We want to add a cordless tracked pool cleaning robot to our range, for owners of private pools up to 12 by 6 m and 3 m deep. They're tired of dragging a cable and a hose about. It should clean floor, walls and waterline and cover the pool at least once on a charge. It has to run 2.5 hours at about 100 W from a 25.4 V supply. It should take up to 1 kg of wet leaves, and the owner must be able to empty it without turning it over or touching the dirt. People lift it out by hand or with a hook on a pole, still heavy with water, so reckon with a 180 N pull up and forward on the handle. It should sink level by itself.

Keep it within 480 mm long, 440 wide and 330 high, so that it fits the storage caddy, and under 11 kg. It lives in chlorinated water and sun, and the electrics must be IP68 at 3 m. It has to sit on the charging station we already have. That has three sprung contacts in a row across the tail, 75 mm apart, 45 mm ahead of the rearmost point of the tracks and 18 mm above the surface the robot stands on. They give 29.4 V at 2.5 A.

We'll build 40,000 a year. We're a plastics moulder with our own toolroom and a hand assembly line. The largest moulding our presses take is about 460 by 430 mm. We can't weld plastic housings, and the service people want every sealed box to open again with ordinary tools.

**Design reasoning**

**What the pool asks for**

A 12 x 6 m pool, 3 m deep, has 72 m² of floor and 108 m² of wall. With 256 mm of brush at 0.2 m/s the robot sweeps 0.05 m²/s, so one pass takes about an hour. The 2.5 hours leave room for overlap and turns.

At 3 m the water presses with 30 kPa, or about 690 N on a box floor of 247 x 93.5 mm. The hardest handling load is the lift at 180 N, twice the robot's dry weight. On a wall the robot must carry its weight in water. That comes to about 5.4 N; change 1 below is to bring it to about 2 N.

**Two tracks, two brushes, three motors**

Steering needs a motor for each track. A gearmotor on the rear axle would be simplest, but it gives only 1.6 N m. I allow 0.5 N m for each brush half. The brush turns 44/12 times as fast as the wheel, so that alone costs 1.8 N m at the wheel. I therefore set the gearmotors 90 mm ahead of the rear axle and drive the wheel through 24 and 48 teeth. That gives 3.2 N m, or about 3 after losses, and leaves the tail free for the battery.

The brushes could have their own motor, but that means another sealed shaft. Instead, a ring of inner teeth in each front wheel turns a brush pinion, and the track drives the front wheel.

The tooth force is 1.6 N m / 30 mm / cos 20° = 57 N, and it acts 21 mm outboard of the support. A stainless 698 bearing in the case wall carries it, at about 120 N with the gearbox's own bearing some 20 mm behind. The gearbox doesn't take that overhang alone.

There is no tensioner. The TPU track is moulded for axles 3.5 mm closer together and is stretched on.

**Pump behind the filter**

With the pump ahead of the filter, leaves would meet the blades. I put it behind: slot, duct, canister, then propeller and outlet in the lid. The slot is 232 x 23 mm. At the intended 15 m³/h water enters it at about 0.8 m/s.

The propeller sits directly on a 60 W motor at 2,800 rpm. It needs an estimated 0.17 N m, or 50 W at the shaft. Ten vanes straighten the jet, and a ring between them keeps fingers out. A hood turns part of the jet rearward, so that on a wall it pushes the robot both onto the wall and up it.

The thrust is modest. 4.2 l/s through an annulus of about 3,800 mm² leaves at 1.1 m/s, which gives 4.6 N.

**Dirt out through the top**

A filter door underneath would mean turning a wet robot over. Here the lid opens, and a PP canister with a second basket inside lifts straight out. A flap shuts the inlet when the pump stops. The lid bends a rubber lip on the canister's rim, and a soft lip on the duct wipes the canister's skirt, so dirty water can't pass round the mesh. A drain flap behind the rear grille helps to drain the body as it is lifted.

**Two dry boxes**

One box for motors and cells would save a cable, but the motor row is already full. Two gearmotors of 86 mm and a 50 mm pump motor leave only 8.5 mm on each side of the pump. The cells go into a separate box at the tail, over the dock's contacts.

Both boxes are PC-ABS, the battery's in the V0 grade. They close with screws on EPDM gaskets, since we can't weld them and they must open again. Water pressure pushes both covers inward, toward their seats. The pump shaft has two pressure-type lip seals, and each track shaft has one, with grease behind the bearing. O-rings seal the screws that pass a wall.

Fourteen 21700 cells, seven groups of two, hold 14 x 3.63 V x 5.8 Ah = 295 Wh. Cells of 5 Ah would hold 254 Wh and last only 2.3 hours with pump and tracks at their full working currents. The three stainless pads are 21 mm square, so the robot needn't park exactly. Their tails pass the wall in potted wells.

**Sinking level**

Motors and cells lie low, but the flooded robot still needs buoyancy above its mass. Two foam floats sit high in the shell's sides, and a 218 g stainless bar lies on the chassis floor. I estimate a righting arm of only 3.5 mm. At that arm little is needed to tip the robot: cells of 5.8 Ah are about 3 g heavier than those of 5 Ah, 42 g in all, and would draw the centre of gravity 0.6 mm back and the tail down by some 10°. The floats therefore sit 11 mm further back than the lighter cells would ask. The bar and the floats are the pieces to trim after the first tank test.

**Mouldings that fit our presses**

The body splits into two large pieces. The chassis, about 413 x 388 mm, is PP-GF30 because it carries axles and bearings. The shell, about 416 x 351 mm, is ASA for the sun. Its lower edge is arched over the tracks. Gears, sleeves and latch are acetal, which runs in water without grease. Wheels are PP. The smoked lid is PC.

At 40,000 a year nearly everything is injection moulded, with drafted walls of 2 to 3 mm. Gaskets are pressed rubber, and the mesh is die-cut and moulded in.

**Cables**

One lead carries power and data from a gland in the battery cover to a keyed plug on the motor block. No cable crosses a moving joint or shows outside. Leads inside the motor block are long enough to plug in with the base held below the case.

**Building and opening it**

1. Press the track shafts' seals and bearings into the empty motor case, over an anvil, then slide the greased gearmotor shafts through them. No press force reaches a gearbox.
2. Fit pump motor, its seals, board and base. Build the battery block alongside.
3. Put trim bar, motor block and battery block into the chassis.
4. Add brushes, wheels, gears, tracks, covers and side plates.
5. Fit shell and duct, then propeller, flow guide, canister and lid.

This takes 62 screws, 14 of them to close the two dry boxes. The battery block is held by three screws, but two of them are reached only with the shell off.

**Check against the brief**

- **Size:** met. About 429 x 398 x 300 mm over brushes, wheel covers and outlet hood, against 480 x 440 x 330.
- **Mass under 11 kg:** met on paper. The design figure is 9.2 kg; a piece-by-piece estimate gives up to 9.8 kg.
- **2.5 hours:** met on paper with new cells, and to be tested. 295 Wh at 100 W lasts 2.9 hours. With pump and tracks at their full working currents, 2.8 + 2 x 0.8 = 4.4 A, the pack's 11.6 Ah last 2.6 hours. That leaves 15% for ageing at 100 W but only 5% at 4.4 A, with the boards' own draw still to come off, so a full discharge down to the pack's 21 V must confirm it.
- **One pass of the pool:** met for the floor by the sum above, for unobstructed travel; missed so far for the walls, as long as the robot can't be sure to climb them (change 1). Navigation is to be tested.
- **Walls and waterline:** missed so far, and the main risk. 4.6 N of thrust must hold 5.4 N with the help of track grip, or 10.5 N if the robot comes out at 9.8 kg instead of 9.2. Only the part of the jet that the hood turns lifts the robot directly, and at the waterline the nose leaves the water and loses its buoyancy. Both must be worked out before the floats are resized. Less trim weight would help here but cost righting moment, so change 1 is to be tried before that.
- **Sinking level:** missed as long as the robot doesn't do it by itself (change 2), and to be tested. The robot can trap air if it goes in upright, so the owner should tilt it.
- **IP68 at 3 m:** to be tested, with the motors' heat leaving through plastic walls.
- **Chlorine and sun:** to be tested, above all on the PC lid, the TPU tracks and the acetal gears and sleeves, since chlorine attacks acetal.
- **180 N on the handle:** to be tested. The pull's line passes close to the two foot screws, so each sees about 90 N, or 0.7 MPa over 10 mm of thread. Shelf, shell and chassis screws need the same proof. A hook finds 33 mm behind the grip and 20 mm under it; the usual pole hooks must be tried there.
- **1 kg of leaves:** to be tested for flow through a loaded mesh, and for room, as the inner basket holds only some 2 litres.
- **Emptying from above:** met. The lid opens by 95°, and the canister lifts out by the grip on its rim with the dirt inside.
- **Charging station:** met for position, not yet shown for contact pressure. The contacts land near the middle of the pads, which are also 75 mm apart. The pads lie 17.9 mm above the surface against the contacts' 18, so the springs' travel must be measured on our station before release.
- **Press size and reopening:** met. Chassis and shell, 413 x 388 and 416 x 351 mm, fit 460 x 430, and both boxes open with a screwdriver.

One further trade-off is the lid's small snap hinges. Forced past its stop, the lid should come off its pins before it breaks. The first mouldings must show that.

**To be done next**

These two changes aren't in the model that follows yet, and both hold up its release:

1. Enlarge the floats until the robot weighs about 2 N in water. A litre of foam lifts 8.3 N beyond its own weight, so from 5.4 N that takes 0.4 litres more, or 1 litre if the robot comes out at 9.8 kg instead of 9.2; the two floats now have 0.55. To keep the robot level, the new foam must lie about its centre of gravity, some 60 mm behind the floats' middle, where the shell's sides grow narrower. Its shape, and whether the sides hold that much, must still be worked out.
2. Give every air pocket a larger vent at its top, sized in the tank until the robot sinks untilted. It may cost some suction.

design.py (build123d, millimetres) builds the pieces and their assembly, and ends with product, the parts list, where each made piece names the folder of its shop programs. Its other words: bodies: what moves as one, the first standing still; joins: how the copies of a body hold; joints: a tree, each at 0 in the pose drawn; after: joints that move first; holds_by: the pair that keeps a setting, or hand, or load; stops: copies that meet at the end of a range; couples: gears, screws, belts and cables; rolls: how it runs on the floor; springs: their two ends; cables: drawn only; order: each copy with the way it comes from, and how far; show: about six seconds of the product at work; comes_out: pulls right out; along: threaded on before the wire is fixed; bends: pressed aside as the other moves; in_place: wound, tied or threaded where it sits; limbs: a latch, tab or flap that bends as part of its piece; yearly: how many are made in a year; spec: the ratings, loads, sizes and flows of such a product; drives: what moves each axis; tools: tool points with their payload. Part 1 of 4:

FILE: design.py
"""Cordless tracked pool cleaning robot. The brushes are at +y, the battery at -y."""

import math
from functools import cache

from build123d import *


# Mouldings
WALL = 3
THIN = 2
DRAFT = 0.6
FAR = 320  # beyond every piece
BOSS_D, PILOT_D, CLEAR_D = 8, 3.1, 4.4  # for 3.9 tapping screws
SMALL_BOSS_D, SMALL_PILOT_D, SMALL_CLEAR_D = 6, 2.3, 3.2  # for 2.9 tapping screws

# Running gear
AXLE_Y, AXLE_Z = 142, 71  # the robot is drawn on the tips of its unbent brush blades; they give, and it settles by 1 onto its tracks
TRACK_X, TRACK_W = 154, 42
TRACK_BAND, RIB_H, TRACK_RIBS, TRACK_TEETH = 4, 3.5, 48, 115
TRACK_CENTRES, TRACK_GRIP = 2 * AXLE_Y - 3.5, 0.5  # as moulded, short and under the wheels' radius: fitted, it is stretched by 7 and pulls 40 N
MODULE, BACKLASH = 2.5, 0.4
WHEEL_TEETH, GEAR_TEETH, RING_TEETH, PINION_TEETH, PINION_SHIFT = 48, 24, 44, 12, 0.3
GEAR_SHIFT, GEAR_POCKET_D = -0.4, 46.6  # the drive gear's teeth stand back as far as the track draws the rear wheel toward them
WHEEL_R = MODULE * (WHEEL_TEETH / 2 + 1)
WHEEL_X, WHEEL_W, RING_W = 142, 44, 12
GEAR_X, GEAR_Y = 146, -AXLE_Y + MODULE * (WHEEL_TEETH + GEAR_TEETH) / 2
COVER_R, COVER_CAP_R, COVER_RIBS, COVER_BARB_W = 62, 34, 20, 16
STUB_D, STUB_END, STUB_BOSS_END, JOURNAL_D, STUB_KEY = 27, 183, 156, 32, (2.8, 4)
PLATE_X, PLATE_HALF_L, PLATE_HALF_H, PLATE_ARC_R = 196.5, 128, 58, 72
PLATE_POSTS = [(y, AXLE_Z + z) for y in (-74, 74) for z in (-44, 44)]
PLATE_HOOK_Z, PLATE_HOOK_W = 40, 18

# Brushes
BRUSH_ANGLE = -42.5
BRUSH_OFFSET = MODULE * (RING_TEETH - PINION_TEETH) / 2
BRUSH_Y = AXLE_Y + BRUSH_OFFSET * math.cos(math.radians(BRUSH_ANGLE))
BRUSH_Z = AXLE_Z + BRUSH_OFFSET * math.sin(math.radians(BRUSH_ANGLE))
BRUSH_R, BRUSH_X, BRUSH_L = 45, 4, 128  # the blades reach 2 under the tracks and 4 ahead of them, and bend on floor and wall
BLADE_ROWS, BLADE_L, BLADE_PITCH, SLEEVE_D, CORE_D = 16, 38, 56, 39.5, 35
SLEEVE_GRIP, CORE_KEY_R = 0.8, 18.2  # the blade sleeve is stretched onto its core, over two keys
BEARING = (15, 24, 5)  # 6802
HEX_AF, HEX_L, PINION_JOURNAL_D, BUSH_D = 13, 21, 18, 23

# Chassis
FLOOR_Z, CHASSIS_X, CHASSIS_TOP, GUARD_R, GUARD_X = 18, 139, 134, 64.5, 153
CHASSIS_FRONT, CHASSIS_REAR, HOOD_Z = 124, -129, 90.5
SLOT_X, SLOT_Y, SLOT_W = 116, 81.5, 23
DRAINS = [(30.3 * k, -53, 20) for k in range(-3, 4)] + [(s * x, 18, 8) for s in (1, -1) for x in (14, 52, 86, 125)] + [(x, 34, 5) for x in (-81, 0, 81)]
FOOT_X, FOOT_Y, FLOOR_DIMPLE, GUARD_FIN_Y = 94, 111, (100, 18), 101
SUPPORT_SCREW, SUPPORT_BOSS_Z, LEDGE_Z, LEDGE_TABS = (0, 121), 30.5, (21, 23.5), (76, 108, -123)
LEDGE_SCREW = (0, -134)  # clear of the motor block
BLOCK_PINS = [(s * 124.5, -53) for s in (1, -1)]
BLOCK_SCREWS, LUG_SCREWS, LUG_H = [(x, -9) for x in (-108, 0, 108)], [(s * 131, -120.8) for s in (1, -1)], 6
TRIM_L, TRIM_W, TRIM_H, TRIM_HOLE = 234, 12, 10.5, 9
DUCT_SCREWS = [(s * 100, 58) for s in (1, -1)]
TUB_SCREWS = [(s * 92, -132) for s in (1, -1)]
BATTERY_SCREWS = [(s * 78, 112) for s in (1, -1)]

# Shell. Each line of its skin runs from the middle of the tail round the right side to the middle of the nose.
HEM = [(0, -204.7, 86), (144, -196, 86), (173.2, -166, 86), (173.6, -115, 86), (174.8, -55, 86), (176.9, 15, 86), (175.4, 75, 86), (169.9, 130, 86),
       (160.1, 182.3, 86), (145.2, 198.7, 86), (0, 211.5, 86)]
SILL = [(0, -203.5, 154), (143, -194.8, 154), (172, -166, 155), (172.4, -115, 153), (173.7, -55, 150), (176, 15, 143), (174.5, 75, 140), (169, 130, 139),
        (159.3, 181.5, 137), (144.5, 197.8, 136), (0, 210.6, 136)]
SCOOP = [(0, -202, 163), (140.5, -193.2, 163), (168, -166, 164), (162.5, -115, 162), (169.5, -55, 157), (175.2, 15, 147), (174.1, 75, 144), (168.8, 130, 143),
         (159.1, 181.2, 142), (144.3, 197.5, 142), (0, 210.3, 142)]
RIDGE = [(0, -180, 227), (114, -174, 226), (133.5, -158, 225), (156, -108, 197), (167.5, -53, 176), (174.5, 15, 152), (173.7, 75, 149), (168.5, 130, 148),
         (158.9, 180.8, 148), (144.1, 197.2, 148), (0, 210, 148)]
SHOULDER = [(0, -177.5, 247), (112.5, -172, 247), (131, -157.5, 246), (146, -106, 235), (160, -52, 220), (170.5, 15, 201), (171.5, 75, 187), (166.5, 130, 176),
            (157.8, 179.5, 170), (143, 195.8, 169), (0, 208.8, 169)]
RIM = [(0, -177, 258), (112, -171.5, 258), (129.5, -157, 258), (136, -106, 258), (142, -52, 256), (147, 10, 253), (150.5, 60, 248), (152.5, 100, 244),
       (151.5, 127, 241), (141, 138, 240), (0, 166, 232)]
DECK = [(-200, 255), (-164, 255), (-105, 256.2), (-38, 253.8), (27, 249.6), (75, 245), (131, 239), (152, 235), (175, 228)]
SEAM = [(131, 239), (146, 222), (170, 193), (182, 166), (186, 139)]
SHELF_Z, RECESS_Y, ARCH_Z, SHELF_RIBS = 139, 147, 145, (55, 108)
REAR_HEM = [(120, 101, 6), (139, 119), (154, 128), (172, 138)]
FRONT_HEM = [(98, 92, 6), (136, 112), (152.5, 124)]
NOSE_PANEL = [(64, 127, 3), (48, 103, 5)]
TUB_X, TUB_FLOOR, TUB_STEP = 122, 34, 143
TUB = [(116, TUB_FLOOR, 4), (8, TUB_FLOOR, 6), (-12, 104, 20), (-48, TUB_STEP, 8), (-154, TUB_STEP, 4), (-156.5, 286), (121, 286)]
WEEP_HOLES = [(s * 105, 28) for s in (1, -1)]
AIR_VENTS = [(s * 130, -105) for s in (1, -1)] + [(x, 126.5) for x in (-81, 0, 81)]  # at the top of each side, and of each cell of the nose
DECK_HOLES = [(s * 142, y) for s in (1, -1) for y in (113, 119)]
FLOAT_Y, FLOAT_L, FLOAT_RIBS, FLOAT_RIB_Z = 27, 164, (-68, 68), 192
FLOAT = [(127.5, CHASSIS_TOP), (141, CHASSIS_TOP), (141, 180, 2), (162.4, 180, 3), (157.6, 206, 40), (149.6, 235, 3), (127.5, 235)]
TUB_LEAN = math.degrees(math.atan2(TUB[4][0] - TUB[5][0], TUB[5][1] - TUB[4][1]))

# Handle, corner cap, grille
HANDLE = [(84, 191, 10), (116, 241), (190, 241), (190, SHELF_Z), (102, SHELF_Z), (85, 159, 8)]
HANDLE_BACK = [(62, 180, 40), (80, 172, 12), (88, 148, 4)]
HANDLE_FEET = [(s * 120, 154) for s in (1, -1)]
GATE_RELIEF = [(-129, 194), (-107, 194), (-107, 210), (-129, 210)]  # in the shelf, under the gate stubs of the handle's two pieces
HANDLE_SCREWS, HANDLE_JOINT_Y = [(s * 107, 176) for s in (1, -1)], 181
CAP_X, CAP_Y, CAP_R, CAP_Z, CAP_BACK, CAP_SCREW_Z = 133, 195, 14, (98, 198), 181, 183
GRILLE = [(87, 247, 6), (110, 223, 4), (80, 173, 10)]
GRILLE_FACE, GRILLE_ROOT = [(91, 213, 5), (74, 180, 7)], [(115, 229, 5), (100, 150, 7)]
GRILLE_Y, GRILLE_BOW, GRILLE_LEAN = -202, 900, 8
CELL_PITCH, CELL_BAR = (14.2, 9.6), 1.7
FLAP_BOX_X, FLAP_BOX_Z, DRAIN_HINGE, DRAIN_WINDOW = 66, (178, 225), (-162.4, 219), (60, 184, 212)
GRILLE_SCREWS = [(s * 76, 241) for s in (1, -1)]

# Lid
LID_LIP = [(0, -175.2, 266), (111.5, -170.5, 265), (128.7, -156.5, 263.5), (135.3, -106, 261), (141.3, -52, 259), (146.3, 10, 255.7), (149.8, 60, 251),
           (151.8, 100, 247.5), (150.8, 126.5, 244.5), (140.5, 137.3, 243.5), (0, 165.3, 236)]
LID_CREASE = [(0, -161, 272), (104, -158, 269.5), (115, -150, 268.5), (117.5, -105, 269), (119.5, -52, 268), (120.5, 10, 266), (121, 55, 263.5),
              (120.5, 90, 260), (118, 110, 257.5), (109, 117, 257), (0, 125, 261)]
LID_CROWN, LID_GAP, LID_HEEL = (0, -30, 278), 0.4, 257.2
HINGE_X, HINGE_Y, HINGE_Z, HINGE_PIN = 80, -170.7, 261.3, (3, 20)
RECESS_R, RECESS_Z, DOME_R, DOME_Z = 49, 260, 41, 259
LID_SKIRT, SKIRT_GAP, LID_OPEN = [(127, 122.2, 12), (127, -92, 40), (112, -158, 14)], 0.2, 95
LID_VENTS = [(0, 77), (0, 86)]  # one on each side of the sealing rib: they let the air out of the canister and of the tub
LID_GROOVE, LID_STIFFENER = [(121.4, -160), (123.4, -85, 2000), (125, 77, 500), (124, 112, 60), (112, 141)], (37, 92.5, 258)
BASKET_STOPS = (-50, 40)
LATCH_X, LATCH_Z, LATCH_REAR, LATCH_ROOT, LATCH_LIP_Z, CATCH_Z, CATCH_X = 47, 246, 130, 143, 221.5, 213, 20
LATCH_SCREWS, BADGE_POSTS, BADGE_HOOK = [(s * 22, 135.5) for s in (1, -1)], [(s * 32, 135.5) for s in (1, -1)], (41, 135.5)
BADGE = (55, 126, 156)

# Canister
CANISTER_RIM = [(120, 83, 9), (120, -90, 9), (56, -90, 9), (56, -31, 49)]
CANISTER_Z, INLET_Z, BASKET_INSET, MESH_T = (44, 232), 165, 6, 0.2
CANISTER_SIDE = [(74, CANISTER_Z[0]), (114.5, CANISTER_Z[1])]
CANISTER_SLOPE = [(44, CANISTER_Z[0]), (-80, 188)]
CANISTER_FRONT = [(63, CANISTER_Z[0]), (65.5, INLET_Z)]
HOOD_X, HOOD_SKIRT, INLET_HINGE = 74, 8, (92, 171)
DUCT_TOP, DUCT_SOCKET, DUCT_LIP_Z, DUCT_LIP_PRESS = INLET_Z - 1, (2 * HOOD_X + 0.4, 31.4), INLET_Z - 3.5, 0.4
LIP_H, LIP_REACH, LIP_PRESS = 11, 3.3, 0.7  # the seal's lip over the canister's shelf and inside its rim, and how far the lid bends it
WINDOWS = {"side": [(56, 56), (43.5, 56), (-71, 189), (-74, 218), (58, 218)], "rear": [(66, 35), (95, -72), (73, -72), (71, -50), (55, -27), (26, -12)],
           "front": [(87, 150), (67, 56)]}
ROD_D, ROD_HOLE, ROD_POINT, ROD_KNURL = 2, 1.98, 0.3, 2.5
ROD_L, DRAIN_ROD_L, INLET_FLAP_L, DRAIN_FLAP_L = 2 * HOOD_X + 4, 2 * FLAP_BOX_X + 4, 25, 38

# Motor block
BLOCK_X, BLOCK_Y, BLOCK_Z, BLOCK_FLANGE = 123.5, (-117.5, -24), (31.5, 96), 7.5
BASE_Z, BASE_RIBS = 27, range(-105, 106, 30)
PUMP_Y, TOWER_R, TOWER_TOP, PUMP_MOTOR = -87, 29, 162, (50, 90)
GEARMOTOR, GEARMOTOR_X, GEARMOTOR_HOLES, PUMP_HOLES = (42, 86), 119.5, 17.5, 16
SHAFT_D, NOSE_D, SEAL, SEAL_PRESS, SEAL_SEAT = 8, 12, (8, 16, 5), 0.25, 8  # seals to DIN 3760, their press allowance, and their place over a motor's face
OUTPUT_END, SHAFT_END, DRIVE_PIN_X, PUMP_SHAFT_TOP = 145, 166, 150, 196
OUTPUT_BEARING, OUTPUT_BOSS_D = (8, 19, 6), 24.4  # 698
OUTPUT_PLAY = 0.02  # the gearmotor's shaft is 8 f7 and slides, greased, into the 698, which takes radial load only
O_RING, O_RING_SEAT = (4, 1.5), (7.6, 1.2)  # round each screw that passes a wall: squeezed by a fifth, the seat filled to 82 %
MOTOR_SCREW_X, PUMP_SCREW_Z, PUMP_FACE = BLOCK_X + 0.2, TOWER_TOP + O_RING_SEAT[1], TOWER_TOP - WALL
SEAT_RIBS = [(14, 16), (20.5, 7)]  # from the gearmotor's axis, and half their length
ROOF_RIBS, ROOF_RIB_H, GUSSET_X, GUSSET_H = (36, 60, 104), 10, 14, 34
BASE_SCREWS = [(x, y) for x in (-112, -38, 38, 112) for y in (-121.2, -20.3)] + [(s * 127.2, -92) for s in (1, -1)]
MAIN_BOARD, MAIN_BOARD_AT, MAIN_BOARD_HOLES = (130, 76), (0, -70, 38), [(x, y) for x in (-60, 60) for y in (-33, 33)]
SOCKET_AT, BOARD_T = (82, -98), 1.6
LIGHT_PIPE_AT, LIGHT_PIPE, CHIMNEY_D, CHIMNEY_TOP = (0, -38), (5, 92), 9.2, 133
PROPELLER_R, PROPELLER_Z, PROPELLER_PITCH, PROPELLER_BLADES = 34.5, 179, 48, 3  # 15 m3 an hour at 0.17 N m
GUIDE_R, GUIDE_TOP, GUIDE_VANES, GUIDE_DRAFT, VANE_H, GUARD_RING = 37, 259, 10, 0.9, 22, (46, 8)
GUIDE_SCREWS = [(s * 45, PUMP_Y) for s in (1, -1)]

# Plugs and solder points on the boards, in each board's own coordinates
SUPPLY_PLUG, PUMP_PLUG, TRACK_PLUGS = (44, -28), (-16, -22), [(-20, 16), (20, 16)]
OUTPUT_PLUG, CHARGE_PLUG, LINK_PLUG, PANEL_PLUG, PACK_POINTS = (56, 6), (20, 2), (-64, 10), (-95, 0), [(-61, -12), (61, -12)]

# Battery block
BATTERY_X, BATTERY_MOUTH = 132, -141
BATTERY = [(-130, 18.3), (-182.3, 19.2, 5), (-220.2, 50, 58), (-202, 95, 4), (-194.5, 100.5), (-189, 123.2, 5), (-130, 124.2)]
BATTERY_TOWERS, TOWER_FLOOR = [(s * 114, z) for s in (1, -1) for z in (42, 88)], -178
BATTERY_WELL, WELL_SEAT = (101, 124.5, 29, 96.5, 6), TOWER_FLOOR + 3.7
COVER_RIBS_X, COVER_RIB_H = (11, 33, 55, 78, 98), 8.7
GASKET_D, GASKET_FLOOR, GASKET_BORE, GASKET_GROOVE = 2.6, -0.5, 1.5, (3.2, 6.7)  # floor and bore from the case's inside, the groove from its mouth
GLAND_AT, VENT_AT, PLUG_HOLE = (112, 108), (-112, 108), 26
PANEL, PANEL_SEAM_X = (112, 61, 95), 119
GAUGE_AT, GAUGE = (-46, 80), (12, 19)
LAMPS, LAMP, LINK_LAMP = [(4, 85), (4, 76), (88, 80)], (7, 3.6), (92, 71)
PANEL_SUNK, LENS_T, LENS_LEDGE, GAUGE_LEDGE = 0.6, 1.5, 1, 2
HALL_X = 7.5  # from the slider's middle, where the magnet's field at rest is nil
SLIDER_AT, SLIDER, SLIDER_TRAVEL, SLIDER_FLOOR, BEZEL, BEZEL_WINDOW = (46, 80), (40, 17.6), 4, -198.5, (68, 24), (30, 15)
KEEL_RIBS, KEEL_L, BEZEL_NOTCH = range(-112, 113, 16), 9.5, (7, 3)
PADS_X, PAD, PAD_T, PAD_Y = (-75, 0, 75), (21, 21), 0.5, -156
PAD_TAB, PAD_RELIEF = (4.8, 4.7, 19), (1, 2.5)  # a 4.8 x 0.5 tab to DIN 46244: width, height over the face, length
POTTING_WELL, POTTING_Y, TAB_ROOT, RECEPTACLE, RECEPTACLE_GAP = (10, 27.4, -166), -167, (6.4, 24.7, -174.5), (6, 8, 2.2), 0.45
CELL, CELL_STEP, CELL_Y, CELL_Z = (21.25, 70.8), 22.5, -165.8, 33  # the largest 21700 cells that the holders take
CELL_RING, PACK_PLAY, PACK_PAD = (11.5, 21, 0.3), 0.4, (140, 30, 4)
CELLS = [(CELL_STEP * (k - 3), s * CELL_STEP / 2) for k in range(7) for s in (1, -1)]
HOLDER_H, HOLDER_RAIL, STRAP_T, HOLDER_BOSSES = 9, 3.5, 0.2, (-2.5 * CELL_STEP, 1.5 * CELL_STEP)
PANEL_BOARD, PANEL_BOARD_AT, PANEL_BOARD_HOLES = (208, 38), (0, -192.4, 74), [(-70, -4), (-14, -4), (98, -13)]
TAP_POINTS = [(CELL_STEP * (k - 2.5), -4.6 if k % 2 else -8) for k in range(6)]
PROTECTION_BOARD, PACK_RIB = (140, 44), (76.4, 78)
CELL_TOP = CELL_Z + CELL[1]
PACK_SEAT = CELL_Z - HOLDER_RAIL, CELL_TOP + HOLDER_RAIL + PACK_PLAY

CUT, COMMON = Mode.SUBTRACT, Mode.INTERSECT


def slope(length, angle=DRAFT):
    """How far a drafted face leans over a length."""
    return abs(length) * math.tan(math.radians(angle))


def spot(axis, u, v, w):
    """The point (u, v) of a sketch that lies across an axis at w."""
    return Vector({"x": (w, u, v), "y": (u, w, v), "z": (u, v, w)}[axis])


def polar(r, degrees):
    return r * math.cos(math.radians(degrees)), r * math.sin(math.radians(degrees))


def rect(u0, u1, v0, v1, r=0):
    return [(u0, v0, r), (u1, v0, r), (u1, v1, r), (u0, v1, r)]


def about(centre, size, r=0):
    return rect(centre[0] - size[0] / 2, centre[0] + size[0] / 2, centre[1] - size[1] / 2, centre[1] + size[1] / 2, r)


def oval(centre, size):
    return about(centre, size, min(size[:2]) / 2 - 0.1)


def whole(half):
    """A symmetric outline from its right half."""
    return [*half, *((-u, *rest) for u, *rest in reversed(half))]


def corners(points):
    """Each corner of an outline with its radius and the directions in and out."""
    flat = [Vector(p[0], p[1]) for p in points]
    for k, p in enumerate(flat):
        yield p, (*points[k], 0)[2], (p - flat[k - 1]).normalized(), (flat[(k + 1) % len(flat)] - p).normalized()


def grown(points, by):
    """An outline offset outward."""
    hand = math.copysign(1, sum(a[0] * b[1] - a[1] * b[0] for a, b in zip(points, [*points[1:], points[0]])))
    out = []
    for p, r, a, b in corners(points):
        q = p + Vector(a.Y + b.Y, -a.X - b.X) * (hand * by / (1 + a.dot(b)))
        out.append((q.X, q.Y, r and max(r + by * math.copysign(1, hand * a.cross(b).Z), 0.3)))
    return out


def sketch(axis, points, at=0):
    """A face across an axis from corners (u, v) or (u, v, radius)."""
    runs = []
    for p, r, a, b in corners(points):
        half = math.radians(a.get_angle(b)) / 2
        run = [p - a * r * math.tan(half), p + (b - a).normalized() * r * (1 / math.cos(half) - 1), p + b * r * math.tan(half)] if r else [p]
        runs.append([spot(axis, q.X, q.Y, at) for q in run])
    edges = []
    for run, following in zip(runs, [*runs[1:], runs[0]]):
        if len(run) > 1:
            edges.append(Edge.make_three_point_arc(*run))
        edges.append(Edge.make_line(run[-1], following[0]))
    return Face(Wire(edges))


def ruled(*sections):
    """A straight loft through sections whose sides are parallel; its flat sides become true planes."""
    faces = []
    for face in Solid.make_loft([section.outer_wire() for section in sections], ruled=True).faces():
        edges = face.outer_wire().order_edges()
        flat = face.geom_type == GeomType.BSPLINE and all(edge.length - (edge @ 1 - edge @ 0).length < 1e-6 for edge in edges)
        faces.append(Face(Wire.make_polygon([edge @ 0 for edge in edges])) if flat else face)
    return Solid(Shell(faces))


def prism(axis, points, start, end, draft=0):
    """An outline extruded along an axis; with draft it narrows toward the end."""
    if not draft:
        return Solid.extrude(sketch(axis, points, start), spot(axis, 0, 0, end - start))
    return ruled(sketch(axis, points, start), sketch(axis, grown(points, -slope(end - start, draft)), end))


def pin(axis, centre, d, start, end, draft=0):
    """A cylinder along an axis; with draft it narrows toward the end."""
    plane, length = Plane(spot(axis, *centre[:2], start), z_dir=spot(axis, 0, 0, end - start)), abs(end - start)
    return Solid.make_cone(d / 2, d / 2 - slope(length, draft), length, plane) if draft else Solid.make_cylinder(d / 2, length, plane)


def box(x0, x1, y0, y1, z0, z1):
    return prism("z", rect(x0, x1, y0, y1), z0, z1)


def pair(*solids):
    """Features of the right side with their mirror images."""
    return [*solids, *(solid.mirror(Plane.YZ) for solid in solids)]


def around(count, *solids):
    return [solid.rotate(Axis.Z, 360 * k / count) for k in range(count) for solid in solids]


def common(first, *others):
    for other in others:
        first = Part((first & other).solids())
    return first


def gear(teeth, z, shift=0.0, thinner=0.0, addendum=1.0, dedendum=1.25):
    """An involute gear's section at height z, with a tooth on +x."""
    pitch, angle = MODULE * teeth / 2, math.radians(20)
    base, tip, root = pitch * math.cos(angle), pitch + MODULE * (shift + addendum), pitch + MODULE * (shift - dedendum)
    involute = lambda a: math.tan(a) - a
    thickness = MODULE * (math.pi / 2 + 2 * shift * math.tan(angle)) - thinner
    half = lambda r: math.degrees(thickness / 2 / pitch + involute(angle) - involute(math.acos(min(base / r, 1))))
    radii, edges = (root, (max(root, base) + tip) / 2, tip), []
    for k in range(teeth):
        at = lambda r, way, step=0: Vector(*polar(r, 360 * (k + step) / teeth + way * half(r)), z)
        edges += [Edge.make_three_point_arc(*(at(r, -1) for r in radii)), Edge.make_three_point_arc(at(tip, -1), at(tip, 0), at(tip, 1)),
                  Edge.make_three_point_arc(*(at(r, 1) for r in radii[::-1])), Edge.make_line(at(root, 1), at(root, -1, 1))]
    return Face(Wire(edges))


def drafted_gear(teeth, start, end, shift=0.0, thinner=BACKLASH / 2, addendum=1.0, dedendum=1.25):
    """Two sections of a gear that narrows toward the end."""
    less = slope(end - start, 0.7)
    return [gear(teeth, start, shift, thinner, addendum, dedendum),
            gear(teeth, end, shift, thinner + 2.4 * less, addendum - less / MODULE, dedendum + less / MODULE)]


def loop(line):
    """A closed line of the skin: tail, blend, side, blend, nose and back."""
    right, left = [Vector(p) for p in line], [Vector(-p[0], p[1], p[2]) for p in line]
    runs = [left[1], right[0], right[1]], right[2:9], [right[9], right[10], left[9]], left[8:1:-1]
    curves = [Edge.make_spline(run, parameters=[k / (len(run) - 1) for k in range(len(run))]) for run in runs]
    edges = []
    for a, b in zip(curves, [*curves[1:], curves[0]]):
        reach = 0.38 * (b @ 0 - a @ 1).length
        edges += [a, Edge.make_bezier(a @ 1, a @ 1 + (a % 1) * reach, b @ 0 - (b % 0) * reach, b @ 0)]
    return Wire(edges)


def inset(line, by, drop=0.0):
    """A line of the skin moved inward and down."""
    p = [Vector(q[0], q[1]) for q in line]
    ways = [Vector(1, 0), Vector(p[1].X, 2 * (p[1].Y - p[0].Y)), *(p[min(k + 1, 8)] - p[max(k - 1, 2)] for k in range(2, 9)),
            Vector(-p[9].X, 2 * (p[10].Y - p[9].Y)), Vector(-1, 0)]
    return [(q[0] - by * w.Y / w.length, q[1] + by * w.X / w.length, q[2] - drop) for q, w in zip(line, ways)]


def level(line, z):
    return [(x, y, z) for x, y, _ in line]


def bulged(lower, upper, fullness):
    """The three lines of a band that swells between two creases."""
    return [lower, [(b[0] + fullness * (a[0] - b[0]), b[1] + fullness * (a[1] - b[1]), (a[2] + b[2]) / 2) for a, b in zip(lower, upper)], upper]


def sculpted(*bands):
    """A solid from lofted bands, with a crease where two meet."""
    faces = [Face(loop(bands[0][0])), Face(loop(bands[-1][-1]))]
    for band in bands:
        faces += Shell.make_loft([loop(line) for line in band], ruled=len(band) == 2).faces()
    return Solid(Shell(faces))


# Shell, handle and grille


@cache
def skin(depth=0.0):
    """The body's outer shape, or what lies a depth under it."""
    hem, sill, scoop, ridge, shoulder, rim = (inset(line, depth) for line in (HEM, SILL, SCOOP, RIDGE, SHOULDER, RIM))
    return sculpted([level(hem, HEM[0][2] - depth), sill], [sill, scoop], bulged(scoop, ridge, 0.6), bulged(ridge, shoulder, 0.56), bulged(shoulder, rim, 0.64),
                    [rim, level(inset(rim, 0.5), 270 + depth)])


def under(curve, *rest):
    """All that lies within a side view made of a smooth curve and straight lines."""
    points = [spot("x", *p, -FAR) for p in (curve[-1], *rest, curve[0])]
    edges = [Edge.make_spline([spot("x", *p, -FAR) for p in curve]), *(Edge.make_line(a, b) for a, b in zip(points, points[1:]))]
    return Solid.extrude(Face(Wire(edges)), (2 * FAR, 0, 0))


def under_deck(drop=0.0):
    return under([(y, z - drop) for y, z in DECK], (FAR, 215), (FAR, 0), (-FAR, 0), (-FAR, DECK[0][1] - drop))


def nose_room(gap=0.0):
    """The room of the handle: ahead of the seam and above the shelf."""
    return under([(y + gap, z) for y, z in SEAM], (FAR, SHELF_Z), (FAR, FAR), (SEAM[0][0] + gap, FAR))


def behind_recess(depth):
    """What lies a depth under the recess wall and the shelf."""
    return prism("x", grown([(-FAR, 0), (FAR, 0), (FAR, SHELF_Z), (RECESS_Y + 0.5, SHELF_Z), (RECESS_Y - 0.5, 221), (100, 274), (-FAR, 274)],
                            -depth), -FAR, FAR)


@cache
def tub(wall=0.0):
    """The room for the canister, or that room with a wall round it."""
    plan = whole([(TUB_X, 127, 22), (TUB_X, -92, 60), (TUB_X - 16, -163, 24)])
    return common(prism("x", grown(TUB, wall), -FAR, FAR), prism("z", grown(plan, wall), 20, 295, -DRAFT))


def hem_cuts():
    """What is cut from the skin's lower edge to clear tracks, battery and brushes."""
    arch = [(-175, REAR_HEM[-1][1] - 1), (-157, ARCH_Z, 8), (FAR, ARCH_Z), (FAR, -40), (-175, -40)]
    return [prism("y", whole([*REAR_HEM, (FAR, REAR_HEM[-1][1]), (FAR, -40)]), -FAR, 0),
            prism("y", whole([*FRONT_HEM, (FAR, FRONT_HEM[-1][1]), (FAR, -40)]), 0, FAR), *pair(prism("x", arch, FRONT_HEM[-1][0], FAR))]


def slot(grow=0.0):
    return grown(whole([(SLOT_X, SLOT_Y + SLOT_W / 2, 9), (SLOT_X, SLOT_Y - SLOT_W / 2, 3)]), grow)


def shell_rear_holes():
    """The grille's opening, and behind it the drain window and two screw holes."""
    half_w, low, high = DRAIN_WINDOW
    return [prism("y", grown(whole(GRILLE), 0.2), -164, -FAR, -DRAFT), prism("y", rect(-half_w, half_w, low, high, 4), -150, -FAR),
            *(pin("y", at, CLEAR_D, -150, -FAR) for at in GRILLE_SCREWS)]


def shell_front_cuts():
    """The latch's keeper and the sunk panel of the nose."""
    return [prism("y", rect(-CATCH_X - 1, CATCH_X + 1, CATCH_Z - 9, CATCH_Z, 1), RECESS_Y - 6, FAR), prism("y", whole(NOSE_PANEL), 200, FAR) - skin(0.6)]


def hinge_bore():
    return pin("x", (HINGE_Y, HINGE_Z), HINGE_PIN[0] + 0.25, HINGE_X - 12, FAR)


def make_shell():
    with BuildPart() as shell:
        add(common(skin(), under_deck()))
        add(nose_room(), mode=CUT)
        add(common(skin(WALL), under_deck(WALL), behind_recess(WALL).fuse(*pair(box(FRONT_HEM[-1][0], FAR, 135, FAR, 10, FAR)))), mode=CUT)
        add(skin(WALL) - behind_recess(0) - box(-FAR, FAR, -FAR, SEAM[1][0], 0, FAR), mode=CUT)
        add(hem_cuts(), mode=CUT)
        add(prism("z", rect(CAP_X - CAP_R - 0.3, CAP_X + CAP_R + 0.3, CAP_BACK - 0.3, 230), 95, 150, -DRAFT), mode=CUT)
        add(common(prism("z", GATE_RELIEF, SHELF_Z - 0.8, SHELF_Z + 1), skin(0.8)), mode=CUT)
        # Tub with the suction mouth, its feet and the canister's rests
        add(common(tub(WALL), under_deck(WALL / 2)))
        add(prism("z", slot(2.8), TUB_FLOOR - 1, FLOOR_Z, DRAFT))
        add(pair(*(prism("z", about((FOOT_X + x, FOOT_Y), (2.2, 10)), TUB_FLOOR - 1, FLOOR_Z + 1, DRAFT) for x in (-9, 0, 9))))
        add([pin("z", at, BOSS_D, TUB_STEP - 1, TUB_STEP - 12, DRAFT) for at in GUIDE_SCREWS])
        # Webs that tie the handle's shelf to the sides and to the tub
        web = [(RECESS_Y - 3.4, 232), (RECESS_Y + 0.3, 232), (RECESS_Y - 0.6, ARCH_Z), (RECESS_Y - 2.5, ARCH_Z)]
        add(pair(common(prism("x", web, FRONT_HEM[-1][0], FAR), skin(WALL / 2)) - nose_room()))
        add(pair(*(common(prism("z", rect(x - 1.6, x + 1.6, 118, 190), 243, 124, 0.52), behind_recess(WALL / 2), under_deck(WALL / 2)) for x in SHELF_RIBS)))
        add(tub(), mode=CUT)
        add(pair(prism("z", rect(49, 51.2, 36, 60), TUB_FLOOR - 1, CANISTER_Z[0], DRAFT)))
        rear = CANISTER_RIM[1][1]
        rests = (rect(116.3, 130, rear + 12.4, rear + 15.6), CANISTER_Z[1] - THIN), (rect(104, 130, rear - 3, rear + 0.3), CANISTER_Z[1] + 1.5)
        add(pair(*(common(prism("z", outline, TUB_STEP - 1, top, 0.52), tub(WALL / 2)) for outline, top in rests)))
        # Ribs that the floats' jaws grip; the weep holes drain the tub and the vents let the air out of sides and nose
        add(pair(*(common(prism("z", about((131, FLOAT_Y + y), (13, 3)), 256, FLOAT_RIB_Z, DRAFT), under_deck(WALL / 2)) for y in FLOAT_RIBS)))
        add([pin("z", at, 4, TUB_FLOOR - 5, TUB_FLOOR + 1) for at in WEEP_HOLES] + [pin("z", at, 3, 230, 260) for at in AIR_VENTS + DECK_HOLES], mode=CUT)
        add(pin("z", (0, PUMP_Y), 2 * GUIDE_R - 0.3, TUB_STEP - 1, TUB_STEP + 1.5, 5))
        add(prism("z", slot(), TUB_FLOOR + 1, FLOOR_Z - 1, -DRAFT), mode=CUT)
        add(pin("z", (0, PUMP_Y), 2 * TOWER_R - 0.4, TUB_STEP + 3, TUB_STEP - 6, -1), mode=CUT)
        add(pin("z", LIGHT_PIPE_AT, CHIMNEY_D + 1.2, 145, 115, -1), mode=CUT)
        add([pin("z", at, CLEAR_D, TUB_FLOOR - 5, TUB_FLOOR + 1) for at in DUCT_SCREWS], mode=CUT)
        add([pin("z", at, CLEAR_D, SHELF_Z - 5, TUB_STEP + 1) for at in TUB_SCREWS + HANDLE_FEET], mode=CUT)
        add([pin("z", at, PILOT_D, TUB_STEP - 13, TUB_STEP + 1) for at in GUIDE_SCREWS], mode=CUT)
        # Hinge lugs
        lug = [(HINGE_Y - 2.8, 253.5), (HINGE_Y + 3, 253.5), (HINGE_Y + 2.6, HINGE_Z + 2.6, 2.5), (HINGE_Y - 2.6, HINGE_Z + 2.6, 2.5)]
        add(pair(*(common(prism("x", lug, x - 3, x + 3), prism("z", about((x, HINGE_Y), (4, 20)), 253, 266, DRAFT)) for x in (HINGE_X - 8, HINGE_X + 8))))
        add(pair(pin("x", (HINGE_Y, HINGE_Z), HINGE_PIN[0] + 0.25, HINGE_X - 12, HINGE_X + 12)), mode=CUT)
        add(shell_rear_holes() + shell_front_cuts(), mode=CUT)
    return shell.part


def cap_outline(grow=0.0):
    return grown(rect(CAP_X - CAP_R, CAP_X + CAP_R, *CAP_Z, CAP_R - 0.1), grow)


def make_handle_cover():
    with BuildPart() as cover:
        add(common(skin(), under_deck(), nose_room(0.5)))
        add(skin(WALL), mode=CUT)
        add(prism("y", whole(HANDLE), 195, 120, -DRAFT).fuse(prism("y", whole(HANDLE), 195, 220, DRAFT)), mode=COMMON)
        add([common(pin("y", at, BOSS_D - 0.5, HANDLE_JOINT_Y, 215, -DRAFT), skin(WALL / 2)) for at in HANDLE_SCREWS])
        add([pin("y", at, PILOT_D, HANDLE_JOINT_Y, HANDLE_JOINT_Y + 12) for at in HANDLE_SCREWS], mode=CUT)
        add(prism("y", cap_outline(0.3), 170, 220, -DRAFT), mode=CUT)
    return cover.part


def handle_tray(depth=0.0):
    """The handle frame's outer shape before the cover trims it, or what lies a depth inside."""
    outline = whole([HANDLE[0], (105, 224), (132, 224, 8), (149, 190, 20), (150, SHELF_Z, 4), *HANDLE[4:]])
    back = whole([*HANDLE_BACK, (FAR, HANDLE_BACK[-1][1]), (FAR, FAR)])
    return common(prism("y", grown(outline, -depth), 215, 140, DRAFT), prism("z", grown(back, -depth), 100, 260))


def handle_foot_holes():
    return [pin("z", at, PILOT_D, 60, SHELF_Z + 11.5) for at in HANDLE_FEET]


def make_handle_frame():
    back = HANDLE_BACK[-1][1]
    with BuildPart() as frame:
        add(handle_tray())
        add(handle_tray(2.5), mode=CUT)
        add(skin(WALL + 0.2), mode=COMMON)
        # Towers and bosses for the screws
        add([pin("y", at, 14, back + 1, HANDLE_JOINT_Y, DRAFT) for at in HANDLE_SCREWS])
        tower_x, tower_z = HANDLE_SCREWS[0]
        ribs = rect(tower_x - 1.1, tower_x + 1.1, SHELF_Z + 1, tower_z), rect(80, 155, tower_z - 5.1, tower_z - 2.9)
        add(pair(*(common(prism("y", rib, back + 1, HANDLE_JOINT_Y - 4, DRAFT), handle_tray(1.2)) for rib in ribs)))
        add([prism("z", [(x - 4, back + 1), (x + 4, back + 1), (x + 3.8, y + 4, 3.7), (x - 3.8, y + 4, 3.7)], SHELF_Z + 2, SHELF_Z + 13)
             for x, y in HANDLE_FEET])
        add(prism("y", cap_outline(0.3), CAP_BACK - 0.3, 220, -DRAFT), mode=CUT)
        add(pin("y", (CAP_X, CAP_SCREW_Z), BOSS_D + 0.5, back + 1, CAP_BACK, DRAFT))
        add([pin("y", at, 9.4, back - 1, HANDLE_JOINT_Y - 2.5, DRAFT) for at in HANDLE_SCREWS], mode=CUT)
        add([pin("y", at, CLEAR_D, back, HANDLE_JOINT_Y + 1) for at in HANDLE_SCREWS], mode=CUT)
        add([pin("y", (CAP_X, CAP_SCREW_Z), PILOT_D, CAP_BACK + 1, CAP_BACK - 13),
             pin("y", (CAP_X, CAP_SCREW_Z), 4.4, back - 1, CAP_BACK - 13, DRAFT)], mode=CUT)
        add(handle_foot_holes(), mode=CUT)
    return frame.part


def capsule(depth=0.0):
    """The corner cap's outer shape, or what lies a depth inside."""
    plan = [(CAP_X - CAP_R, CAP_BACK - 10), (CAP_X + CAP_R, CAP_BACK - 10), (CAP_X + CAP_R - 0.4, CAP_Y + CAP_R, CAP_R - 0.7),
            (CAP_X - CAP_R + 0.4, CAP_Y + CAP_R, CAP_R - 0.7)]
    side = [(CAP_BACK - 10, CAP_Z[0]), (CAP_Y + CAP_R + 0.5, CAP_Z[0] + 0.5, 18), (CAP_Y + CAP_R + 0.5, 176, 25), (CAP_Y, CAP_Z[1] - 0.6, 6),
            (CAP_BACK - 10, CAP_Z[1])]
    return common(prism("z", grown(plan, -depth), 80, 210), prism("x", grown(side, -depth), 100, 160),
                  prism("y", cap_outline(0.2 - depth), CAP_BACK - 9, 215, 1.5))


def make_corner_cap():
    at = CAP_X, CAP_SCREW_Z
    with BuildPart() as cap:
        add(capsule())
        add(capsule(2.5), mode=CUT)
        add(box(100, 160, 160, CAP_BACK, 80, 210), mode=CUT)
        add(common(pin("y", at, 12.2, CAP_BACK, 215, -DRAFT), capsule(1.2)))
        add([pin("y", at, 8, CAP_BACK + 2.5, 215, -DRAFT), pin("y", at, CLEAR_D, CAP_BACK - 1, 215)], mode=CUT)
        add(pin("x", (AXLE_Y, AXLE_Z), 2 * GUARD_R + 1.5, CHASSIS_X - 4, 160), mode=CUT)
    return cap.part


@cache
def grille_body(depth=0.0):
    """The shell's tail with the grille's raised field on it, or what lies a depth under both."""
    faces = sketch("y", grown(whole(GRILLE_ROOT), -depth), -172), sketch("y", grown(whole(GRILLE_FACE), -depth), GRILLE_Y)
    bow = pin("z", (0, GRILLE_Y + 0.2 + GRILLE_BOW), 2 * (GRILLE_BOW - depth), 130, 260).rotate(Axis((0, GRILLE_Y, GRILLE_FACE[1][1]), (1, 0, 0)), -GRILLE_LEAN)
    return common(skin(depth - 0.5), box(-125, 125, -FAR, -150, 160, 256)).fuse(common(Solid.make_loft([f.outer_wire() for f in faces], ruled=True), bow))


def honeycomb(column, row):
    """One cell's outline; odd columns stand half a cell higher."""
    x, z = column * CELL_PITCH[0], GRILLE_FACE[1][1] + 3 + (row + column % 2 / 2) * CELL_PITCH[1]
    point, flat, high = CELL_PITCH[0] * 0.66, CELL_PITCH[0] * 0.34, CELL_PITCH[1] / 2
    return grown([(x + point, z), (x + flat, z + high), (x - flat, z + high), (x - point, z), (x - flat, z - high), (x + flat, z - high)], -CELL_BAR / 2)


def flap_box(grow=0.0):
    return grown(rect(-FLAP_BOX_X, FLAP_BOX_X, *FLAP_BOX_Z, 2), grow)


def make_grille():
    field = prism("y", grown(whole(GRILLE_FACE), -2), -FAR, -150)
    cells = [prism("y", honeycomb(c, r), -215, -168) & field for c in range(-6, 7) for r in range(-1, 4)]
    with BuildPart() as grille:
        add(common(grille_body(), prism("y", whole(GRILLE), -164, -215, DRAFT)))
        add(grille_body(2.6), mode=CUT)
        add([s for cell in cells if cell for s in cell.solids() if s.volume > 300], mode=CUT)
        add([prism("y", honeycomb(c, 4.2), -215, -168) for c in range(-5, 6)], mode=CUT)
        add(Part([prism("y", honeycomb(c, 5.2), -215, -168) for c in range(-6, 7, 2)]) - skin(0.5), mode=CUT)
        # Box round the drain flap
        add(common(prism("y", flap_box(1.7), -150, -210, -DRAFT) - prism("y", flap_box(), -150, -210, DRAFT), grille_body(1.3)))
        add([common(pin("y", at, BOSS_D - 0.6, -156, -180, -DRAFT), grille_body(1.3)) for at in GRILLE_SCREWS])
        add(tub(WALL), mode=CUT)
        add([pin("y", at, PILOT_D + 0.15, -156, -171.5, 0.5) for at in GRILLE_SCREWS], mode=CUT)
        add(pin("x", DRAIN_HINGE, ROD_HOLE, -75, 75), mode=CUT)
    return grille.part


def flap(half_w, length, knuckles, heel=0.0):
    """A flap that hangs on its rod (the x axis) and reaches toward -y; its sealing face is 4 under the rod."""
    with BuildPart() as leaf:
        add(prism("z", rect(-half_w, half_w, -length, heel, 1), -4, -2.4, 2))
        add([common(prism("x", [(-7, -2.6), (2.6, -2.6, 0 if heel else 2.4), (2.5, 2.5, 2.4), (-2, 2.5, 2)], x - 3, x + 3),
                    prism("z", about((x, 0), (4, 30)), -3, 3, 1)) for x in knuckles])
        add([prism("z", about((x, -length / 2 - 2), (1.2, length - 8)), -2.5, -0.8, 1) for x in (-45, -27, -9, 9, 27, 45)])
        add(pin("x", (0, 0), ROD_D + 0.3, -half_w, half_w), mode=CUT)
    return leaf.part


def make_drain_flap():
    return flap(FLAP_BOX_X - 1, DRAIN_FLAP_L, (-62.5, 62.5))


def make_inlet_flap():
    return flap(HOOD_X - 1, INLET_FLAP_L, (-70.5, 70.5), 2.7)


def rod(length):
    """A hinge rod; the knurl at its upper end bites into the wall."""
    with BuildPart() as wire:
        Cylinder(ROD_D / 2, length)
        chamfer(wire.edges().sort_by(Axis.Z)[0], ROD_POINT)
    return wire.part


def make_inlet_rod():
    return rod(ROD_L)


def make_drain_rod():
    return rod(DRAIN_ROD_L)


# Lid


@cache
def lid_body(depth=0.0):
    """The lid's outer shape, or what lies a depth under it."""
    lip, crease, crown = inset(LID_LIP, 0.85 * depth, 0.75 * depth), inset(LID_CREASE, 0.2 * depth, depth), Vector(LID_CROWN) - (0, 0, depth)
    toward = lambda f: [(x * f, crown.Y + (y - crown.Y) * f, crown.Z + (z - crown.Z) * f * f) for x, y, z in crease]
    return sculpted([level(inset(lip, -1), 215 - depth), lip], bulged(lip, crease, 0.6), [crease, toward(0.7), toward(0.4), level(toward(0.1), crown.Z - 0.15)])


def lid_recess(wall=0.0):
    """The hollow round the outlet, which runs out toward the hinges."""
    plan = whole([(RECESS_R - 3, PUMP_Y + RECESS_R - 3, RECESS_R - 3.2), (RECESS_R - 3, -170)])
    floor = [(0, RECESS_Z), (-131, RECESS_Z, 8), (-175, RECESS_Z + 26), (-175, 310), (0, 310)]
    return common(prism("z", grown(plan, wall), RECESS_Z - 6, 300, -9), prism("x", grown(floor, wall), -70, 70))


def latch_seat(wall=0.0):
    return prism("z", grown(rect(-LATCH_X - 1, LATCH_X + 1, 129, 200, 3), wall), LATCH_Z - wall, 290, -2)


def dome(r):
    return Solid.make_sphere(r, Plane((0, PUMP_Y, DOME_Z), x_dir=(0, 1, 0)), angle1=0)


def outlet():
    """What is cut from the dome to let the jet out, up and rearward."""
    return prism("x", [(PUMP_Y + 5, 305), (PUMP_Y - 10, 267, 6), (PUMP_Y - 42, 263), (PUMP_Y - 42, 305)], -DOME_R - 1, DOME_R + 1)


def latch_notch():
    return prism("z", rect(-LATCH_X - 0.6, LATCH_X + 0.6, LATCH_ROOT - 2, 200), 210, 290, -DRAFT)

def under_lid():
    """All that lies below the lid's edge."""
    return under([(y, LID_HEEL if y < -150 else z + LID_GAP) for y, z in DECK], (FAR, 215), (FAR, 0), (-FAR, 0), (-FAR, LID_HEEL))


def rib(line, low, half):
    """A drafted wall that hangs from the lid along a line."""
    return prism("z", grown(line, half), low, 285, -DRAFT) - prism("z", grown(line, -half), low, 285, DRAFT)


def hook_slots(outer):
    x, y = BADGE_HOOK
    return pair(prism("z", rect(x - 1.7, x + outer, y - 3, y + 3), LATCH_Z - 3, LATCH_Z + 3))


def make_lid():
    rim = whole(CANISTER_RIM)
    with BuildPart() as lid:
        add(lid_body() - lid_recess() - latch_seat())
        add(lid_body(WALL) - lid_recess(WALL) - latch_seat(2.5), mode=CUT)
        add(under_lid(), mode=CUT)
        add(dome(DOME_R) - outlet())
        add(dome(DOME_R - WALL).fuse(pin("z", (0, PUMP_Y), 2 * (DOME_R - WALL), 250, DOME_Z)), mode=CUT)
        add(latch_notch(), mode=CUT)
        # A rib meets the canister's seal, and a skirt shuts the tub so that the pump draws through the slot alone
        add(common(rib(grown(rim, 0.5 - LIP_REACH), CANISTER_Z[1] + LIP_H - LIP_PRESS, 0.9), lid_body(WALL / 2)))
        add(common(rib(whole(LID_SKIRT), 238, 0.7), lid_body(WALL / 2)) - under_deck(-SKIRT_GAP))
        # Four blades keep the inner basket down on a wall
        edge, low = CANISTER_RIM[0][0] - LIP_REACH, CANISTER_Z[1] + THIN + 0.5
        stop = [(edge - 7, 285), (edge - 6, low), (edge - 2, low), (edge - 1.8, CANISTER_Z[1] + LIP_H + 1), (edge + 0.5, CANISTER_Z[1] + LIP_H + 3), (edge + 0.5, 285)]
        add(pair(*(common(prism("y", stop, y - 3, y + 3), prism("z", about((edge, y), (30, 1.4)), low, 285, -DRAFT), lid_body(WALL / 2)) for y in BASKET_STOPS)))
        half_w, y, low = LID_STIFFENER
        add(common(prism("z", about((0, y), (2 * half_w, 1.6)), low, 285, -DRAFT), lid_body(WALL / 2)))
        add(pair(prism("z", [*LID_GROOVE, *((x - 1.4, *rest) for x, *rest in reversed(LID_GROOVE))], 240, 285, -DRAFT) - lid_body(0.5)), mode=CUT)
        # Hinges: two forks snap on each pin between two cheeks; forced past the stop, they let go
        fork = [(HINGE_Y - 3, HINGE_Z - 3.2, 1), (HINGE_Y + 3.4, HINGE_Z - 3.2, 1), (HINGE_Y + 9, 272), (HINGE_Y - 3.2, 272)]
        blades = [common(prism("x", fork, x - 3, x + 3), prism("z", about((x, HINGE_Y), (w, 40)), 272, 255, DRAFT))
                  for x, w in ((HINGE_X - 11.5, 2.4), (HINGE_X - 3.8, 3.8), (HINGE_X + 3.8, 3.8), (HINGE_X + 11.5, 2.4))]
        add(pair(prism("z", rect(HINGE_X - 10.3, HINGE_X + 10.3, -190, HINGE_Y + 4), HINGE_Z + 2.9, 250, -DRAFT)), mode=CUT)
        add(pair(*(common(blade, lid_body(1)) for blade in blades)))
        knuckle = [(HINGE_Y + y, HINGE_Z + z, r) for y, z, r in ((-3.1, -3.2, 0.6), (1, -3.2, 0), (1, 5, 0), (-1, 5, 0), (-3.2, 2.9, 0))]
        add(pair(*(common(prism("x", knuckle, x - 3, x + 3), prism("z", about((x, HINGE_Y), (3.8, 40)), 272, 255, DRAFT))
                   for x in (HINGE_X - 3.8, HINGE_X + 3.8))))
        mouth = [(HINGE_Y + s * w, HINGE_Z - z) for s, run in ((1, 1), (-1, -1)) for w, z in ((0.55, -3.4), (0.6, -1), (1.3, 0), (1.3, 2), (2, 3.4))[::run]]
        add(pair(pin("x", (HINGE_Y, HINGE_Z), HINGE_PIN[0], HINGE_X - 7, HINGE_X + 7), prism("x", mouth, HINGE_X - 7, HINGE_X + 7)), mode=CUT)
        add([pin("z", at, SMALL_BOSS_D, LATCH_Z - 1, LATCH_Z - 7.5, DRAFT) for at in LATCH_SCREWS])
        add([pin("z", at, SMALL_PILOT_D, LATCH_Z - 8, LATCH_Z + 1) for at in LATCH_SCREWS], mode=CUT)
        add([pin("z", at, 3, 265, 285) for at in LID_VENTS] + hook_slots(0.75), mode=CUT)
    return lid.part


def latch_body(depth=0.0):
    """The latch's plate and finger lip as a solid, or what lies a depth under them."""
    top = [(120, LATCH_Z + THIN), (LATCH_ROOT + 1, LATCH_Z + THIN, 6), (169.5, 229, 5), (170, 200), (120, 200)]
    return common(prism("x", grown(top, -depth), -60, 60),
                  prism("z", grown(whole([(LATCH_X, 110), (LATCH_X, 166, 9), (20, 171, 60)]), -depth), 195, 260, DRAFT))


def latch_relief():
    """What is cut from the latch's cheeks so that its plate can bend."""
    return [(100, LATCH_Z), (LATCH_ROOT - 2, LATCH_Z), (LATCH_ROOT + 3, LATCH_Z - 2.2), (LATCH_ROOT + 6, LATCH_Z - 4.6), (LATCH_ROOT + 11, LATCH_LIP_Z - 0.5),
            (100, LATCH_LIP_Z - 0.5)]


def make_latch():
    leg = [(RECESS_Y + 1, 244), (RECESS_Y + 4, 242), (RECESS_Y + 3.3, 203), (RECESS_Y + 1.5, 203)]
    barb = [(RECESS_Y + 2, CATCH_Z - 0.2), (RECESS_Y - 0.6, CATCH_Z - 0.2), (RECESS_Y - 2.5, CATCH_Z - 0.9), (RECESS_Y - 2.5, CATCH_Z - 1.7),
            (RECESS_Y + 2, CATCH_Z - 7.5)]
    with BuildPart() as latch:
        add(latch_body() - latch_body(THIN))
        add(pair(prism("x", latch_relief(), LATCH_X - 2.8, 60)), mode=CUT)
        add([box(-60, 60, 100, LATCH_REAR, 190, 260), box(-60, 60, 100, 180, 190, LATCH_LIP_Z)], mode=CUT)
        add(common(prism("x", leg, -50, 50), prism("z", rect(-44, 44, 140, 160), 246, 200, 1)))
        add([prism("x", barb, x - 1.5, x + 1.5) for x in (-CATCH_X + 1.5, -6, 6, CATCH_X - 1.5)])
        add([pin("z", at, SMALL_CLEAR_D, LATCH_Z - 1, LATCH_Z + 3) for at in LATCH_SCREWS] + hook_slots(1.7), mode=CUT)
    return latch.part


def make_badge():
    half_w, rear, front = BADGE
    with BuildPart() as badge:
        add(common(lid_body(-2.8), prism("z", rect(-half_w, half_w, rear, front, 13), 240, 280, DRAFT)))
        add(lid_body(-0.2), mode=CUT)
        # It stands on the latch, and two hooks catch under the lid's seat
        add([common(pin("z", at, 3, LATCH_Z + THIN, 270, -DRAFT), lid_body(-1.5)) for at in BADGE_POSTS])
        (x, y), catch = BADGE_HOOK, LATCH_Z - 2.6
        hook = [(x - 0.9, 270), (x - 0.6, catch - 2.4), (x + 0.2, catch - 2.4), (x + 1.35, catch - 0.5), (x + 1.35, catch), (x + 0.6, catch), (x + 0.9, 270)]
        add(pair(common(prism("y", hook, y - 4, y + 4), prism("z", about((x, y), (9, 5.8)), 270, 240, DRAFT), lid_body(-1.5))))
    return badge.part


# Chassis and running gear


def chassis_rooms(grow=0.0):
    """The tub with the room over the brush hood, the brush bay and the battery bay."""
    inside = CHASSIS_X - 3.4 + grow
    tub_side = [(CHASSIS_REAR + 3.6, FLOOR_Z + WALL, 2), (CHASSIS_FRONT - 3.6, FLOOR_Z + WALL, 2), (CHASSIS_FRONT - 2.8, HOOD_Z + WALL, 47),
                (FAR, HOOD_Z + WALL + 2), (FAR, 170), (CHASSIS_REAR + 2, 170)]
    brush_side = [(CHASSIS_FRONT, -40), (CHASSIS_FRONT, HOOD_Z, 44), (FAR, HOOD_Z + slope(FAR - CHASSIS_FRONT)), (FAR, -40)]
    bay = lambda start, end: prism("z", whole([(inside + 0.2, start), (inside + 0.2 + slope(end - start), end)]), -40, 170)
    return [common(prism("x", grown(tub_side, grow), -FAR, FAR), prism("y", whole([(inside + slope(150), 170), (inside, 15)]), -FAR, FAR)),
            common(prism("x", grown(brush_side, grow), -FAR, FAR), bay(CHASSIS_FRONT - 5, FAR)), bay(CHASSIS_REAR + grow, -FAR)]


def chassis_side_holes():
    """The right wall's notch for the motor's output, the seat of the brush bush and the windows for the side plate's hooks."""
    r = OUTPUT_BOSS_D / 2 + 0.2
    notch = [(GEAR_Y - r, AXLE_Z - r, r - 0.2), (GEAR_Y + r, AXLE_Z - r, r - 0.2), (GEAR_Y + r + 1, 150), (GEAR_Y - r - 1, 150)]
    windows = [about((0, AXLE_Z + s * (PLATE_HOOK_Z - 1.8)), (PLATE_HOOK_W + 1, 4)) for s in (1, -1)]
    return [pin("x", (BRUSH_Y, BRUSH_Z), BUSH_D, CHASSIS_X - 5, CHASSIS_X + 1),
            *(prism("x", outline, CHASSIS_X - 5, CHASSIS_X + 1) for outline in (notch, *windows))]


def lug_pockets():
    """What is cored out of the side wall and of the rear wall round the right lug's boss"""
    (x, y), low, high = LUG_SCREWS[0], FLOOR_Z + WALL, BLOCK_Z[0] - 2
    return (prism("x", rect(y - 4, y + 2, low, high, 1), CHASSIS_X, x + 4, 1), prism("y", rect(x - 2, x + 3, low, high, 1), CHASSIS_REAR, y - 4, 1))


def foot_notch():
    return prism("z", rect(FOOT_X - 14, FOOT_X + 14, FOOT_Y - 7, CHASSIS_FRONT + 5, 3), FLOOR_Z, FLOOR_Z + WALL + 2.5, DRAFT)
